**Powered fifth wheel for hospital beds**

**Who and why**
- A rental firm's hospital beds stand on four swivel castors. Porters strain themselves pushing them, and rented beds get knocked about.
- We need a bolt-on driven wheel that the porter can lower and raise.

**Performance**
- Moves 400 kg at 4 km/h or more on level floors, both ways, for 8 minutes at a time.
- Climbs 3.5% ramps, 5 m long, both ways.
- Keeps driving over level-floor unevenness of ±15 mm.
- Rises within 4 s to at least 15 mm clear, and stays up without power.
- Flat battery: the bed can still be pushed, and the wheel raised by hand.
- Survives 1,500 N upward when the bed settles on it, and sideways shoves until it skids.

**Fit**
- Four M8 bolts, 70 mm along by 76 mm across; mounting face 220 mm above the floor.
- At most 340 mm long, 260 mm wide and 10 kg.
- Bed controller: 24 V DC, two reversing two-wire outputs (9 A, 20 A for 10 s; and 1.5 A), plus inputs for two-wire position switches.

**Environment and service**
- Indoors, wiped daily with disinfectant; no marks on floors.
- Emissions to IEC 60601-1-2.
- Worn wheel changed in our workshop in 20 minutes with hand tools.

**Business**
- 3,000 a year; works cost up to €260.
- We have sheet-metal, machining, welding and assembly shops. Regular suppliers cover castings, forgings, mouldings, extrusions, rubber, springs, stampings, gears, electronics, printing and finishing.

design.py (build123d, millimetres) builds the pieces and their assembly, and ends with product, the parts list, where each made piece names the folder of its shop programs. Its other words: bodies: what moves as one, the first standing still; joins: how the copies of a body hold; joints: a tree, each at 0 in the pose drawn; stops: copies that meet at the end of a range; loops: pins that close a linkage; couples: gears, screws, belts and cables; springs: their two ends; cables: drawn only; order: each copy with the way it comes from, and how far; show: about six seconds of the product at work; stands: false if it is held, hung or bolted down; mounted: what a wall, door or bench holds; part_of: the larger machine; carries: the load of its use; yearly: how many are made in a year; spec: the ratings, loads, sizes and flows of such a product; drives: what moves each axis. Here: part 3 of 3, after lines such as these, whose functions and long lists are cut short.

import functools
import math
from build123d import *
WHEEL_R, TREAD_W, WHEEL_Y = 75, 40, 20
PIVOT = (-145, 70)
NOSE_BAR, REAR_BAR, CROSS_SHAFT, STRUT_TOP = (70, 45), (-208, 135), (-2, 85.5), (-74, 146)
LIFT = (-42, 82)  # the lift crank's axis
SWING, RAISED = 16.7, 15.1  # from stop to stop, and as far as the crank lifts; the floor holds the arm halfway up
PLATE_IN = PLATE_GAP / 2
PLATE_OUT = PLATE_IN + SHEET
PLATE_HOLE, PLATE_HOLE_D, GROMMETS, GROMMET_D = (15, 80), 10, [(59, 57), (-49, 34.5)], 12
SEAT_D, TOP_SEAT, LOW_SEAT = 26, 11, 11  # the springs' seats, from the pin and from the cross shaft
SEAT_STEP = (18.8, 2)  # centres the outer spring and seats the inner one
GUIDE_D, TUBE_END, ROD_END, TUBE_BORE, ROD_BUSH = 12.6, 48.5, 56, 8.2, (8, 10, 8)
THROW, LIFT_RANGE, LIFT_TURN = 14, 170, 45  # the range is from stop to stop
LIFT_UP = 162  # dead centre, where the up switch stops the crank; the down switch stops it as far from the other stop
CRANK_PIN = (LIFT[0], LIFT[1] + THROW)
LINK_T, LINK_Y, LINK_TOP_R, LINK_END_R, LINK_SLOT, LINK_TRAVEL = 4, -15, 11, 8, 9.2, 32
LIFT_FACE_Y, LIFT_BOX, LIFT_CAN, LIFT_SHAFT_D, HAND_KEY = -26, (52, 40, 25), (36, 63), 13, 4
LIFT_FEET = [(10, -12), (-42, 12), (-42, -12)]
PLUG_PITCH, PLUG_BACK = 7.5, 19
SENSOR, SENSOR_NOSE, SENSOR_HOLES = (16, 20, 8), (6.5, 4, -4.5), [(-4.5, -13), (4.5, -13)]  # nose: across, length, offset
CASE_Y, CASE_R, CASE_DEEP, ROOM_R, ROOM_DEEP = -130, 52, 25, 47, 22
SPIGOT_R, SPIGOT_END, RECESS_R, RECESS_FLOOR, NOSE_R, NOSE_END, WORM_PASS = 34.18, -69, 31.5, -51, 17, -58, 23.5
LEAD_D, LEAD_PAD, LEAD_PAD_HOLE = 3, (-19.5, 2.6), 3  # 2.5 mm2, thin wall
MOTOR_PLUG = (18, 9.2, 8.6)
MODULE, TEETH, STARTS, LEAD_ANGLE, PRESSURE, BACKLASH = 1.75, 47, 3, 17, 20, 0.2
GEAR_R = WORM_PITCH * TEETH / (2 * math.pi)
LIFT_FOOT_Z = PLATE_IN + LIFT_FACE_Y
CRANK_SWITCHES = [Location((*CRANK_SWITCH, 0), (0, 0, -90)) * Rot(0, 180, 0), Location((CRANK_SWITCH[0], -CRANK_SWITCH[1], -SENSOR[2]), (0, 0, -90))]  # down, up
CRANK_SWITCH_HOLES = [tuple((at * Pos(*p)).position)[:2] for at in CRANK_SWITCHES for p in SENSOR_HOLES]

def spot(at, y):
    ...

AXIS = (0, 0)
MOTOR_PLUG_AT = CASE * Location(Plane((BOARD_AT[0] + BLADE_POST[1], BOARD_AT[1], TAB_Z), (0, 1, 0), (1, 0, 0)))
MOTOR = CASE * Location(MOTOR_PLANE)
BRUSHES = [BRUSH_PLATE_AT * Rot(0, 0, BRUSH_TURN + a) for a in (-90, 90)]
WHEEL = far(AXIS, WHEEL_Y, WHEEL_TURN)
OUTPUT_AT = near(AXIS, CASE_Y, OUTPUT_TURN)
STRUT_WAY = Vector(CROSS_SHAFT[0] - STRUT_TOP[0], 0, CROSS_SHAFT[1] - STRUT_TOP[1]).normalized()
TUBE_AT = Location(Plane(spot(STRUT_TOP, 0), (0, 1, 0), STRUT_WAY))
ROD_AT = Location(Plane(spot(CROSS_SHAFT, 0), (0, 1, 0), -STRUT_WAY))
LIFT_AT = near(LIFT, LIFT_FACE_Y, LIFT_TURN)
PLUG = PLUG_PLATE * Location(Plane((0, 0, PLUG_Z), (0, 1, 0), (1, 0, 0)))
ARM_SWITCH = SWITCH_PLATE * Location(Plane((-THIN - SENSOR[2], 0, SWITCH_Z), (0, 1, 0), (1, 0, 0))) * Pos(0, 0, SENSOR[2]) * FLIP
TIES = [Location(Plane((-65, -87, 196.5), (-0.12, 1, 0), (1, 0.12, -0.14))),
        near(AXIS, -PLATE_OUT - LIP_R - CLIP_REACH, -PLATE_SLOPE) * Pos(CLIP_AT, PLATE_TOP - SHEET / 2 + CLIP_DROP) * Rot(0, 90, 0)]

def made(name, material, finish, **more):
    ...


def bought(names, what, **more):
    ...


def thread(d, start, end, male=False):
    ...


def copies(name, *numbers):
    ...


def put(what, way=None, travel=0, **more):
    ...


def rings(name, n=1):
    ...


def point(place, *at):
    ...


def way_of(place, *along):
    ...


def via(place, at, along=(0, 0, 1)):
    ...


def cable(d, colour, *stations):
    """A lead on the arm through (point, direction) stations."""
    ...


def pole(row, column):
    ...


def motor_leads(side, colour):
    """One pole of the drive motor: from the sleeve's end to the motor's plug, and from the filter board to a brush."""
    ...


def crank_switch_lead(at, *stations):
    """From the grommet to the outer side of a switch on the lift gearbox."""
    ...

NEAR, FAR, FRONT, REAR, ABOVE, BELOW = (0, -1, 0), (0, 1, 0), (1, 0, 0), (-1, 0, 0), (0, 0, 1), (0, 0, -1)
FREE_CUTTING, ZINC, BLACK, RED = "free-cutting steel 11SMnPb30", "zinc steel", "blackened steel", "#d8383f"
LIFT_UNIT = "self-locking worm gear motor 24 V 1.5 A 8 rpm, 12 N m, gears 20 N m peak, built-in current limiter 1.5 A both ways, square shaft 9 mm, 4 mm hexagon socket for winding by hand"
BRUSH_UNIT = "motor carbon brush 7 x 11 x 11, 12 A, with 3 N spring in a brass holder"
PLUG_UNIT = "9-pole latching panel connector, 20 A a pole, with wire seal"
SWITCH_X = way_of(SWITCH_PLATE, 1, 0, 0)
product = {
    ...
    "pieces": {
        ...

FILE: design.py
        **made("Cover gasket", "rubber NBR", "#7a5238 rubber"), **made("Can gasket", "rubber NBR", "#7a5238 rubber"),
        **made("Bearing stub", FREE_CUTTING, "#6a6866 phosphated steel"), **made("Output shaft", "steel C45", "steel"),
        **made("Worm wheel", "acetal (POM)", "white plastic"), **made("Worm shaft", "steel C45", "steel"),
        **made("Motor can", "steel DC01", "black paint"), **made("Flux ring", "steel DC01", ZINC),
        **made("Bearing fork", "structural steel S355", BLACK), **made("Brush plate", "PA6-GF30 V0", "black plastic"),
        **made("Terminal cap", "PA6-GF30", "black plastic"), **made("Filter board", "FR4", "green"), **made("Motor terminal", "brass C260", "tin-plated brass"),
        **bought("Lift motor", LIFT_UNIT, material="zinc alloy", finish="black paint", grams=680,
                 threads=[*(thread(5, (*p, LIFT_FOOT_Z), (*p, LIFT_FOOT_Z - 11)) for p in LIFT_FEET), *(thread(3, (*p, 0), (*p, 8)) for p in CRANK_SWITCH_HOLES)]),
        **bought("Lift motor shaft", LIFT_UNIT, material="steel", finish="steel", grams=25),
        # The armature is built on the worm shaft: stack and commutator pressed on, wound for 24 V 9 A 2460 rpm 0.64 N m, fused, trickled with resin, skimmed and balanced.
        # Twelve lap coils of 19 turns, 0.35 ohm warm, in 1.02 mWb a pole: 0.074 N m an ampere.
        **bought("Armature core", "insulated lamination stack 48 x 52, 12 slots, bore 11", material="electrical steel", finish="steel", grams=433),
        **bought("Armature winding", "enamelled copper winding wire 0.9, class 180", material="copper", finish="copper", grams=232),
        **bought("Commutator", "moulded hook commutator 24 x 11.5 x 18, 12 bars", material="copper", finish="copper", grams=35),
        **bought("Magnet", "ferrite Y30 arc magnet 64 x 49 x 52, 115 degrees", material="ferrite", finish="dark grey", grams=105),
        **bought("Brush box", BRUSH_UNIT, material="brass", finish="brass", grams=3, set=True),
        **bought("Carbon brush", BRUSH_UNIT, material="carbon graphite", finish="black", grams=2),
        **bought("Brush spring", BRUSH_UNIT, material="spring steel", finish="steel", grams=0.2, flexible=True),
        **bought("Proximity switch", "inductive proximity switch 24 V, flat block 20 x 16 x 8, range 3 mm, IP67", material="pbt", finish="black plastic", grams=8),
        **bought("Plug housing", PLUG_UNIT, material="pa66", finish="white plastic", grams=14),
        **bought("Plug seal", PLUG_UNIT, material="silicone", finish="#2a35a8 rubber", grams=3),
        **bought("Grommet", "rubber grommet for a 12 mm hole, 12 x 8, 3 mm panel", material="rubber", finish="black rubber", grams=1, flexible=True),
        **bought("Cable tie", "cable tie 2.5 x 100, nylon, 80 N", material="pa66", finish="black plastic", grams=0.3, flexible=True),
        **bought("Clip tie", "cable tie 2.5 x 100 with an edge clip for 3 mm sheet, nylon", material="pa66", finish="black plastic", grams=1, flexible=True),
        **bought("Motor plug", "keyed 2-pole plug with 6.3 mm push-on receptacles, 25 A", material="pa66", finish="black plastic", grams=2.5),
        **bought("Flange lead bush", "nylon sleeve bush 6.8 x 8 x 20", material="pa66", finish="white plastic", grams=0.3),
        **bought("Axle bearing outer", "BEARING 6004", finish="#22305c plastic"), **bought("Axle bearing inner", "BEARING 6004"),
        **bought("Output bearing outer, Output bearing inner", "BEARING 6002"),
        **bought("Worm bearing outer, Worm bearing inner", "BEARING 6001"), **bought("Rear bearing outer, Rear bearing inner", "BEARING 608"),
        **bought("Core plug", "cup core plug DIN 443 10 x 3.5, zinc plated", material="mild steel", finish=ZINC, grams=0.9),
        **bought("Pivot bush", "flanged composite bush 12 x 14 x 7, flange 20", material="mild steel strip with sintered bronze and PTFE lining", finish="tin-plated steel", grams=3.4),
        **bought("Eye bush", "wrapped composite bush 12 x 14 x 15", material="mild steel strip with sintered bronze and PTFE lining", finish="tin-plated steel", grams=4.6),
        **bought("Rod bush", "wrapped composite bush 8 x 10 x 8", material="mild steel strip with sintered bronze and PTFE lining", finish="tin-plated steel", grams=1.7),
        **bought("Link bush", "flanged sintered bush 8 x 12 x 8, flange 16 x 2", material="sintered bronze SINT-A50, oil-soaked", finish="bronze", grams=4.48),
        **bought("Stub bush", "sintered bronze bush 12 x 16 x 12", material="sintered bronze SINT-A50, oil-soaked", finish="bronze", grams=7),
        **bought("Worm bush", "sintered bronze bush 8 x 12 x 8", material="sintered bronze SINT-A50, oil-soaked", finish="bronze", grams=3.3),
        **bought("Shaft seal", "rotary shaft seal 15 x 26 x 7, type A, nbr", material="rubber", finish="black rubber", grams=5.5),
        **bought("Carrier circlip", "bore circlip DIN 472 42 x 1.75, groove 44.5 x 1.85", material="spring steel", finish=BLACK, grams=5.4, flexible=True),
        **bought("Axle circlip", "shaft circlip DIN 471 20 x 1.2, groove 19 x 1.3", material="spring steel", finish=BLACK, grams=1.3, flexible=True),
        **bought("Gear circlip", "shaft circlip DIN 471 25 x 1.2, groove 23.9 x 1.3", material="spring steel", finish=BLACK, grams=1.8, flexible=True),
        **bought("Worm circlip", "shaft circlip DIN 471 12 x 1, groove 11.5 x 1.1", material="spring steel", finish=BLACK, grams=0.5, flexible=True),
        **bought("Pin circlip", "DIN6799 6", finish=ZINC),
        **bought("Gear shim", "shim ring 25 x 35 x 1, steel, DIN 988", material="steel", finish="steel", grams=3.7),
        **bought("Axle washer", "heavy hardened washer DIN 6340 M8, 23 x 4", material="hardened steel, 350 HV", finish=BLACK, grams=11.3),
        **bought("Wheel key", "parallel key DIN6885 A 6 x 6 x 32, steel C45", material="steel C45", finish="steel", grams=8.7),
        **bought("Coupling pin", "hardened dowel pin 5 m6 x 30, steel, ISO 8734", material="hardened steel, 60 HRC", finish="ground steel", grams=4.62),
        **bought("Stop pin", "hardened dowel pin 6 m6 x 16, steel, ISO 8734", material="hardened steel, 60 HRC", finish="ground steel", grams=3.55),
        **bought("Cover pin", "slotted spring pin ISO 8752 3 x 10, heavy duty, 6.32 kN", material="spring steel", finish=BLACK, grams=0.33),
        **bought("Flange nut", "flange nut M8, class 8, zinc plated, DIN 6923", material="steel, class 8", finish=ZINC, grams=7.9, threads=[thread(8, (0, 0, 0), (0, 0, 8))]),
        **bought("Bar screw", "ISO4762 M6x16", finish=ZINC), **bought("Leg screw", "ISO4762 M6x30", finish=ZINC),
        **bought("Carrier screw", "ISO4762 M3x6", finish=ZINC), **bought("Lift motor screw", "ISO4762 M5x12", finish=ZINC),
        **bought("Switch screw", "ISO4762 M3x14", finish=BLACK), **bought("Switch nut", "ISO4032 M3", finish=BLACK),
        **bought("Switch bracket screw", "ISO4762 M3x5", finish=ZINC), **bought("Connector plate screw", "ISO7380 M3x5", finish=ZINC),
        **bought("Cover screw", "ISO7045 M4x10", finish=ZINC), **bought("Can screw", "ISO7045 M4x8", finish=ZINC), **bought("Brush plate screw, Fork screw", "ISO7045 M3x8"),
        **bought("Board screw", "TAPPING 2.9x6.5"), **bought("Cap screw", "TAPPING 2.9x9.5"),
        **bought("Axle screw", "ISO4762 M8x16", finish=ZINC), **bought("Rod screw", "ISO7380 M5x25", finish=ZINC), **bought("Crank set screw", "ISO4026 M3x5"),
    },
    "bodies": {
        "bracket": ["Top bracket-1"],
        "arm": [*(f"{name}-1" for name in ("Near plate", "Far plate", "Cross shaft", "Near sleeve", "Far sleeve", "Gear housing", "Cover gasket", "Gear cover", "Bearing stub", "Stub bush",
                                           "Terminal cap", "Filter board", "Shaft seal", "Output bearing outer", "Core plug", "Worm bush", "Worm bearing outer", "Rear bearing outer",
                                           "Brush plate", "Can gasket", "Motor can", "Flux ring", "Bearing fork", "Lift motor", "Stop pin", "Switch bracket", "Connector plate", "Plug housing", "Plug seal",
                                           "Motor plug", "Flange lead bush", "Cable tie", "Clip tie", "Carrier circlip")),
                *(f"{name}-{n}" for n in (1, 2) for name in ("Flange nut", "Bearing carrier", "Axle bearing outer", "Cover pin", "Cap screw", "Board screw", "Motor terminal", "Fork screw",
                                                             "Brush plate screw", "Brush box", "Carbon brush", "Brush spring", "Magnet", "Can screw", "Switch nut", "Switch bracket screw",
                                                             "Connector plate screw", "Grommet")),
                *(f"{name}-{n}" for n in (1, 2, 3) for name in ("Tie bar", "Leg spacer", "Leg screw", "Lift motor screw", "Proximity switch")),
                *copies("Bar screw", *range(3, 10)), *copies("Carrier screw", *range(1, 7)), *copies("Cover screw", *range(1, 8)), *copies("Switch screw", *range(1, 7))],
        "wheel": ["Axle-1", "Wheel key-1", "Hub insert-1", "Wheel centre-1", "Tyre-1", "Wheel spacer-1", "Axle circlip-1", "Axle washer-1", "Axle screw-1", "Coupling-1", "Output shaft-1",
                  "Worm wheel-1", "Gear shim-1", "Gear circlip-1", "Output bearing inner-1", *copies("Coupling pin", 1, 2), *copies("Axle bearing inner", 1, 2)],
        "armature": ["Worm shaft-1", "Armature core-1", "Armature winding-1", "Commutator-1", "Worm bearing inner-1", "Worm circlip-1", "Rear bearing inner-1"],
        "crank": ["Lift motor shaft-1", "Lift crank-1", "Crank set screw-1", "Crank pin-1"],
        "link": ["Lift link-1", "Link bush-1"],
        "strut tube": ["Strut tube-1", "Rod bush-1", "Outer spring-1", "Inner spring-1"],
        "strut rod": ["Strut rod-1", "Eye bush-1", "Rod screw-1"],
    },
    "joins": [  # every machine screw and nut gets thread locker
        *([f"Strut lug-{n}", "Top bracket-1", "weld"] for n in (1, 2)),  # TIG, round the tenon
        ["Pivot tube-1", "Top bracket-1", "weld"],  # TIG, inside both cheeks
        ["Flux ring-1", "Motor can-1", "glue"],  # heat-cured epoxy; a strip in the seam keeps it open and over the drain until the glue has set
        *([f"Magnet-{n}", "Flux ring-1", "glue"] for n in (1, 2)),  # in the same cure, on an expanding mandrel whose shoulders set ring and magnets along the can
        ["Armature winding-1", "Armature core-1", "glue"],  # trickle resin
        *([f"Cap screw-{n}", "Gear cover-1", "glue"] for n in (1, 2)),  # sealant under the heads, which lie in the grease
        *([f"Motor terminal-{n}", "Filter board-1", "solder"] for n in (1, 2)),
        *(["Motor plug-1", f"Motor terminal-{n}", "press"] for n in (1, 2)),  # pushed on: its sprung receptacles grip the tabs
        ["Wheel centre-1", "Hub insert-1", "overmould"], ["Tyre-1", "Wheel centre-1", "overmould"],
        ["Plug housing-1", "Connector plate-1", "snap"], ["Clip tie-1", "Near plate-1", "clamp"],
        # Bought bushes, spring pins and the seal come oversize, and are drawn as they sit.
        *([a, b, "press"] for n in (1, 2) for a, b in ((f"Pivot bush-{n}", "Pivot tube-1"), (f"Cover pin-{n}", "Gear housing-1"))),
        ["Coupling pin-2", "Output shaft-1", "press"],
        *([f"Brush box-{n}", "Brush plate-1", "stake"] for n in (1, 2)),
        *([f"{a}-1", f"{b}-1", "press"] for a, b in (
            ("Rod bush", "Strut tube"), ("Eye bush", "Strut rod"), ("Link bush", "Lift link"), ("Crank pin", "Lift crank"), ("Stop pin", "Lift motor"), ("Axle bearing inner", "Axle"),
            ("Coupling pin", "Axle"), ("Bearing stub", "Gear cover"), ("Stub bush", "Bearing stub"), ("Shaft seal", "Gear housing"), ("Core plug", "Gear housing"), ("Worm bush", "Gear housing"),
            ("Output bearing inner", "Output shaft"), ("Worm bearing inner", "Worm shaft"), ("Rear bearing inner", "Worm shaft"),
            ("Armature core", "Worm shaft"), ("Commutator", "Worm shaft"))),
        ["Flange lead bush-1", "Gear housing-1", "glue"],
    ],
    "joints": [
        {"name": "swing", "type": "hinge", "on": "bracket", "moves": "arm", "at": spot(PIVOT, 0), "axis": NEAR, "range": [0, RAISED]},  # the floor can push it on to SWING
        {"name": "wheel", "type": "hinge", "on": "arm", "moves": "wheel", "at": spot(AXIS, 0), "axis": FAR},
        {"name": "armature", "type": "hinge", "on": "arm", "moves": "armature", "at": point(MOTOR, 0, 0, NOSE_END), "axis": FRONT},
        {"name": "lift", "type": "hinge", "on": "arm", "moves": "crank", "at": spot(LIFT, LIFT_FACE_Y), "axis": FAR, "range": [0, LIFT_RANGE]},
        {"name": "link", "type": "hinge", "on": "bracket", "moves": "link", "at": spot(STRUT_TOP, LINK_Y), "axis": NEAR},
        {"name": "strut", "type": "hinge", "on": "bracket", "moves": "strut tube", "at": spot(STRUT_TOP, 0), "axis": NEAR},
        {"name": "stroke", "type": "slide", "on": "strut tube", "moves": "strut rod", "at": point(TUBE_AT, 0, 0, TUBE_END), "axis": list(-STRUT_WAY), "range": [0, 29.3]},
    ],
    "loops": [{"between": ["strut rod", "arm"], "at": spot(CROSS_SHAFT, 0), "axis": FAR},
              {"between": ["link", "crank"], "at": spot(CRANK_PIN, LINK_Y), "axis": FAR}],
    "stops": [{"joint": "swing", "at": 0, "between": ["Tie bar-2", "Top bracket-1"]}, {"joint": "stroke", "at": 0, "between": ["Rod screw-1", "Strut tube-1"]},
              *({"joint": "lift", "at": at, "between": ["Lift crank-1", "Stop pin-1"]} for at in (0, LIFT_RANGE))],
    "couples": [{"follows": "armature", "drive": "wheel", "ratio": -TEETH / STARTS, "between": ["Worm shaft-1", "Worm wheel-1"]}],  # three starts: without power the bed can be pushed, also on a dry mesh
    "springs": [{"copy": copy, "from": ["strut tube", point(TUBE_AT, 0, 0, TOP_SEAT + step)], "to": ["strut rod", point(ROD_AT, 0, 0, LOW_SEAT + step)]}
                for copy, step in (("Outer spring-1", 0), ("Inner spring-1", SEAT_STEP[1]))],
    # Lift: the springs and the arm's weight ask 8.7 N m at most. The raised wheel is 20 clear of the floor.
    "drives": [{"joint": "wheel", "by": ["Magnet-1", "Armature core-1"], "rated": 7.4, "peak": 17, "speed": 943},
               {"joint": "lift", "by": ["Lift motor-1", "Lift motor shaft-1"], "rated": 12, "peak": 12, "speed": 48}],
    "carries": [{"on": ["Tyre-1"], "newtons": 560, "way": ABOVE}],

    # Supply: 24 V DC from the bed's batteries, through its fused controller, whose stop button cuts both motors. All leads end at the 9-pole plug.
    # Drive motor: H-bridge at 20 kHz, 9 A for ten minutes at a time, limited to 20 A for ten seconds; poles 1 and 2, 2.5 mm2, to a keyed plug in the terminal cap,
    # then through terminals and filter board to the brushes. The brush leads are soldered to the board before it goes in, and to the boxes before the can goes on.
    # Lift motor: reversing output, 1.5 A, to which its built-in limiter holds it at starts and stalls; poles 3 and 4, in the sleeve through the front grommet.
    # Switches: two-wire, 10 mA each, each to an input of the controller. Down and up switch read the crank and stop it 8 degrees short of its stops; poles 7 and 8, common 9.
    # The arm's switch outside the plate sees the cheek's finger, and confirms that the wheel has come up; poles 5 and 6.
    "cables": [
        cable(LEAD_D, RED, pole(1, 1), via(PLUG, (7.3, 7.3, 25), (-0.1, -0.1, 1)), via(TIES[0], (0, 3.5, -9), (0.3, -0.15, 1))),
        cable(LEAD_D, "black", pole(1, 0), via(PLUG, (7.3, -0.2, 25), (-0.1, -0.1, 1)), via(TIES[0], (3, 2.5, -9))),
        cable(7.5, "black", via(TIES[0], (1.5, 2.8, -10)), via(TIES[0], (1.5, 2.8, 0)), ((-36, -81, 195.5), (1, 0.05, -0.2)), via(TIES[1], (-1.3, 3, 0)),
              ((22, -92, 174), (0.75, -0.6, -0.35)), ((34, -122, 161), (-0.05, -1, -0.35)), ((18, -145.5, 152), (-1, -0.5, -0.25)), via(MOTOR_PLUG_AT, (0, 0, MOTOR_PLUG[0] + 7), (0, 0, -1))),
        *motor_leads(1, RED), *motor_leads(-1, "black"),
        cable(3, RED, pole(-1, 1), via(PLUG, (-7.5, 7.3, 25), (0.05, -0.1, 1)), via(TIES[0], (-0.5, -3.9, -10), (0.3, 0.1, 1))),
        cable(3, "black", pole(-1, 0), via(PLUG, (-7.5, -0.1, 25)), via(TIES[0], (2.2, -3.9, -10))),
        cable(6, "black", via(TIES[0], (0.8, -3.9, -11)), via(TIES[0], (0.8, -3.9, 0)), ((-36, -80.5, 188.3), (1, 0.1, -0.17)), via(TIES[1], (1.6, -3.7, 0)),
              ((22, -78, 166), (1, -0.1, -0.8)), ((45, -81, 144), (1, 0.1, -0.9)), (spot(GROMMETS[0], -PLATE_OUT), FAR), (spot(GROMMETS[0], -PLATE_IN), FAR),
              ((40, -39.5, 126), (-1, 0, -0.35)), ((-2, -39.5, 112), REAR), via(LIFT_AT, (-25, -26, 12.5), (0, 1, 0))),
        *(cable(1.6, "black", pole(0, column), via(PLUG, (0, PLUG_PITCH * column - 0.2, 25)), via(TIES[0], (-4.3 - column, -0.5, -18))) for column in (1, 0)),
        cable(4.5, "black", via(TIES[0], (-4.6, -0.5, -19)), via(TIES[0], (-4.3, -0.5, 0)), ((-42, -89, 192), (1, 0.05, -0.4)), ((-29, -83, 172), (0, 0.3, -1)),
              ((-42, -74.5, 153), (-1, 0.2, -0.45)), ((-62, -75, 152), (-1, -0.15, 0.55)), via(ARM_SWITCH, (-SENSOR[0] / 2, -15, SENSOR[2] / 2), (1, -0.1, -0.1))),
        *(cable(1.1, "black", pole(row, -1), via(PLUG, (PLUG_PITCH * row, -PLUG_PITCH, 25)), via(TIES[0], (5.3, 0.7 * row - 2, -12))) for row in (1, 0, -1)),
        cable(2.6, "black", via(TIES[0], (5.3, -2, -13)), via(TIES[0], (5.3, -2, 0)), ((-36, -76, 186), (1, 0, -0.3)), via(TIES[1], (-3.4, -4.7, 0)), ((-3, -84, 170), (-0.3, 0, -1)),
              ((-26, -76, 159), (-1, 0.3, -0.5)), ((-49, -72, 121), BELOW), (spot(GROMMETS[1], -PLATE_OUT), FAR), (spot(GROMMETS[1], -PLATE_IN), FAR)),
        crank_switch_lead(CRANK_SWITCHES[0], via(LIFT_AT, (-35, -28, 0), (0.1, 0.2, -1)), via(LIFT_AT, (-33, -16, -10), (0, 1, 0)), via(LIFT_AT, (-33, 17, -10), (0, 1, 0)), via(LIFT_AT, (-37.5, 26, -7), (-1, 0, 0.6))),
        crank_switch_lead(CRANK_SWITCHES[1], via(LIFT_AT, (-41, -28, 6), (-0.1, 0.1, -1))),
    ],
    "order": [
        {"group": "bracket", "steps": [
            put("Top bracket-1"), put(copies("Strut lug", 1, 2), BELOW, 10), put("Pivot tube-1", FAR, 120), put("Pivot bush-1", NEAR, 12), put("Pivot bush-2", FAR, 12),
            put("Rear bar-1", REAR, 25), put("Bar screw-1", NEAR, 20), put("Bar screw-2", FAR, 20)]},
        {"group": "strut", "steps": [
            put("Strut tube-1"), put("Rod bush-1", STRUT_WAY, 20), put("Inner spring-1", STRUT_WAY, 45), put("Outer spring-1", STRUT_WAY, 78), put("Strut rod-1", STRUT_WAY, 55),
            put("Rod screw-1", -STRUT_WAY, 75), put("Eye bush-1", FAR, 25)]},
        {"group": "wheel", "steps": [put("Hub insert-1"), put("Wheel centre-1", FAR, 50), put("Tyre-1", FAR, 45)]},
        {"group": "axle", "steps": [put("Axle-1"), put(rings("Axle bearing"), NEAR, 30), put("Axle circlip-1", NEAR, 18), put("Coupling pin-1", way_of(WHEEL, -1, 0, 0), 25)]},
        {"group": "brushes", "steps": [
            put("Brush plate-1"), *(put([f"Brush box-{n}", f"Carbon brush-{n}", f"Brush spring-{n}"], REAR, 10) for n in (1, 2))]},
        {"group": "rotor", "steps": [
            put("Worm shaft-1"), put(rings("Worm bearing"), REAR, 125), put("Worm circlip-1", REAR, 115), put("Commutator-1", REAR, 110), put("Armature core-1", REAR, 80),
            put("Armature winding-1", in_place="wound"), put(rings("Rear bearing"), REAR, 12)]},
        {"group": "armature", "steps": [
            put("@brushes"), put("@rotor", REAR, 115, aside={f"Carbon brush-{n}": way_of(at, 0, 3, 0) for n, at in enumerate(BRUSHES, 1)}),  # a comb holds the brushes back
            put("Bearing fork-1", way_of(MOTOR, 0, 1, 0), 65), put(copies("Brush plate screw", 1, 2), REAR, 12)]},
        {"group": "can", "steps": [put("Motor can-1"), put("Flux ring-1", FRONT, 105), put(copies("Magnet", 1, 2), FRONT, 100)]},
        {"group": "output", "steps": [
            put("Output shaft-1"), put(rings("Output bearing"), FAR, 36), put("Worm wheel-1", NEAR, 40), put("Gear shim-1", NEAR, 25), put("Gear circlip-1", NEAR, 25)]},
        {"group": "board", "steps": [put("Filter board-1"), put(copies("Motor terminal", 1, 2), NEAR, 8)]},
        {"group": "cover", "steps": [
            put("Gear cover-1"), put("Bearing stub-1", NEAR, 15), put("Stub bush-1", FAR, 18), put("Terminal cap-1", NEAR, 10), put(copies("Cap screw", 1, 2), FAR, 15)]},
        {"group": "gearmotor", "steps": [
            put("Gear housing-1"), put("Worm bush-1", REAR, 105), put("Core plug-1", FRONT, 16), put("Flange lead bush-1", REAR, 30),
            put("@board", NEAR, 15), put(copies("Board screw", 1, 2), NEAR, 20), put("@armature", REAR, 105), put(copies("Fork screw", 1, 2), REAR, 20),
            put("Can gasket-1", REAR, 125), put("@can", REAR, 125), put(copies("Can screw", 1, 2), REAR, 15),
            put("@output", NEAR, 65, lead=2 * math.pi * GEAR_R / math.tan(math.radians(LEAD_ANGLE)), at=spot(AXIS, CASE_Y)),
            put("Shaft seal-1", FAR, 22), put("Coupling pin-2", way_of(OUTPUT_AT, -1, 0, 0), 25),
            put(copies("Cover pin", 1, 2), NEAR, 12), put("Cover gasket-1", NEAR, 30), put("@cover", NEAR, 32), put(copies("Cover screw", *range(1, 8)), NEAR, 15)]},
        {"group": "link", "steps": [put("Lift link-1"), put("Link bush-1", FAR, 10)]},
        {"group": "crank", "steps": [put("Lift crank-1"), put("@link", FAR, 10), put("Crank pin-1", FAR, 15)]},
        {"group": "lift drive", "steps": [
            put(["Lift motor-1", "Lift motor shaft-1"]), put("Stop pin-1", FAR, 12), put(copies("Proximity switch", 1, 3), FAR, 12), put(copies("Switch screw", 1, 2, 3, 4), FAR, 15),
            put("@crank", FAR, 12), put("Crank set screw-1", FRONT, 10)]},
        {"group": "arm switch", "steps": [
            put("Switch bracket-1"), put("Proximity switch-2", [-v for v in SWITCH_X], 12), put(copies("Switch screw", 5, 6), SWITCH_X, 15), put(copies("Switch nut", 1, 2), [-v for v in SWITCH_X], 8)]},
        {"group": "far side", "steps": [put("Far plate-1"), put("Bearing carrier-2", NEAR, 10), put(copies("Carrier screw", 4, 5, 6), NEAR, 20)]},
        put("Near plate-1"), put("Bearing carrier-1", FAR, 10), put(copies("Carrier screw", 1, 2, 3), FAR, 20),
        put(copies("Grommet", 1, 2), NEAR, 10), put(copies("Tie bar", 1, 2, 3), FAR, 10), put(copies("Bar screw", 3, 4, 5), NEAR, 20),
        put("@arm switch", NEAR, 10), put(copies("Switch bracket screw", 1, 2), NEAR, 30),
        put("Connector plate-1", NEAR, 10), put(copies("Connector plate screw", 1, 2), NEAR, 15), put(["Plug housing-1", "Plug seal-1"], way_of(PLUG, 0, 0, 1), 15),
        put("@bracket", FAR, 125), put("@lift drive", path=[[0, 0.1, 0], [45, 0, 0], [0, 120, 0]]), put(copies("Lift motor screw", 1, 2, 3), NEAR, 15),
        put("@strut", STRUT_WAY, 25), put("Strut pin-1", NEAR, 80), put("Pin circlip-1", FRONT, 15),
        put("Near sleeve-1", STRUT_WAY, 25), put("Cross shaft-1", FAR, 120), put("Bar screw-6", NEAR, 20), put("Far sleeve-1", FAR, 65), put("Flange nut-1", FAR, 25),
        put("@axle", FAR, 35), put("Carrier circlip-1", FAR, 110), put("Coupling-1", NEAR, 20),
        put(copies("Leg spacer", 1, 2, 3), NEAR, 10), put("@gearmotor", NEAR, 25), put(copies("Leg screw", 1, 2, 3), FAR, 35),
        put("Wheel key-1", way_of(WHEEL, 1, 0, 0), 10), put("@wheel", FAR, 85), put("Wheel spacer-1", FAR, 28), put(rings("Axle bearing", 2), FAR, 15),
        put("Axle washer-1", FAR, 8), put("Axle screw-1", FAR, 20), put("@far side", FAR, 32), put(copies("Bar screw", 7, 8, 9), FAR, 20), put("Flange nut-2", FAR, 15),
        put("Motor plug-1", FRONT, 22), put("Cable tie-1", in_place="tied"), put("Clip tie-1", NEAR, 8),
    ],
    "show": [{"move": {"wheel": 360}, "seconds": 1.5, "steady": True}, {"move": {"lift": LIFT_UP}, "seconds": 1.5}, {"move": {"lift": 0}, "seconds": 1.5},
             {"move": {"wheel": 0}, "seconds": 1.5, "steady": True}],
    "spec": {"grams": 7500,
             "volts": 24, "watts": 220, "loads": [{"joint": "wheel", "newton_metres": 17},
                                                  {"on": "Tyre-1", "newtons": 420, "way": FAR, "at": [0, WHEEL_Y, 0]},  # pushed sideways until the tread slides
                                                  {"on": "Tyre-1", "newtons": 1500, "way": ABOVE, "at": [0, WHEEL_Y, 0]}],  # the arm bottoms on a ramp's crest: the link's slot lets it pass, and the stop bar's pilots take 4 kN
             "work": [{"drive": "lift", "by": "motor", "out": "swing", "travel": 15, "newtons": 0, "rated": 12000}]},
}
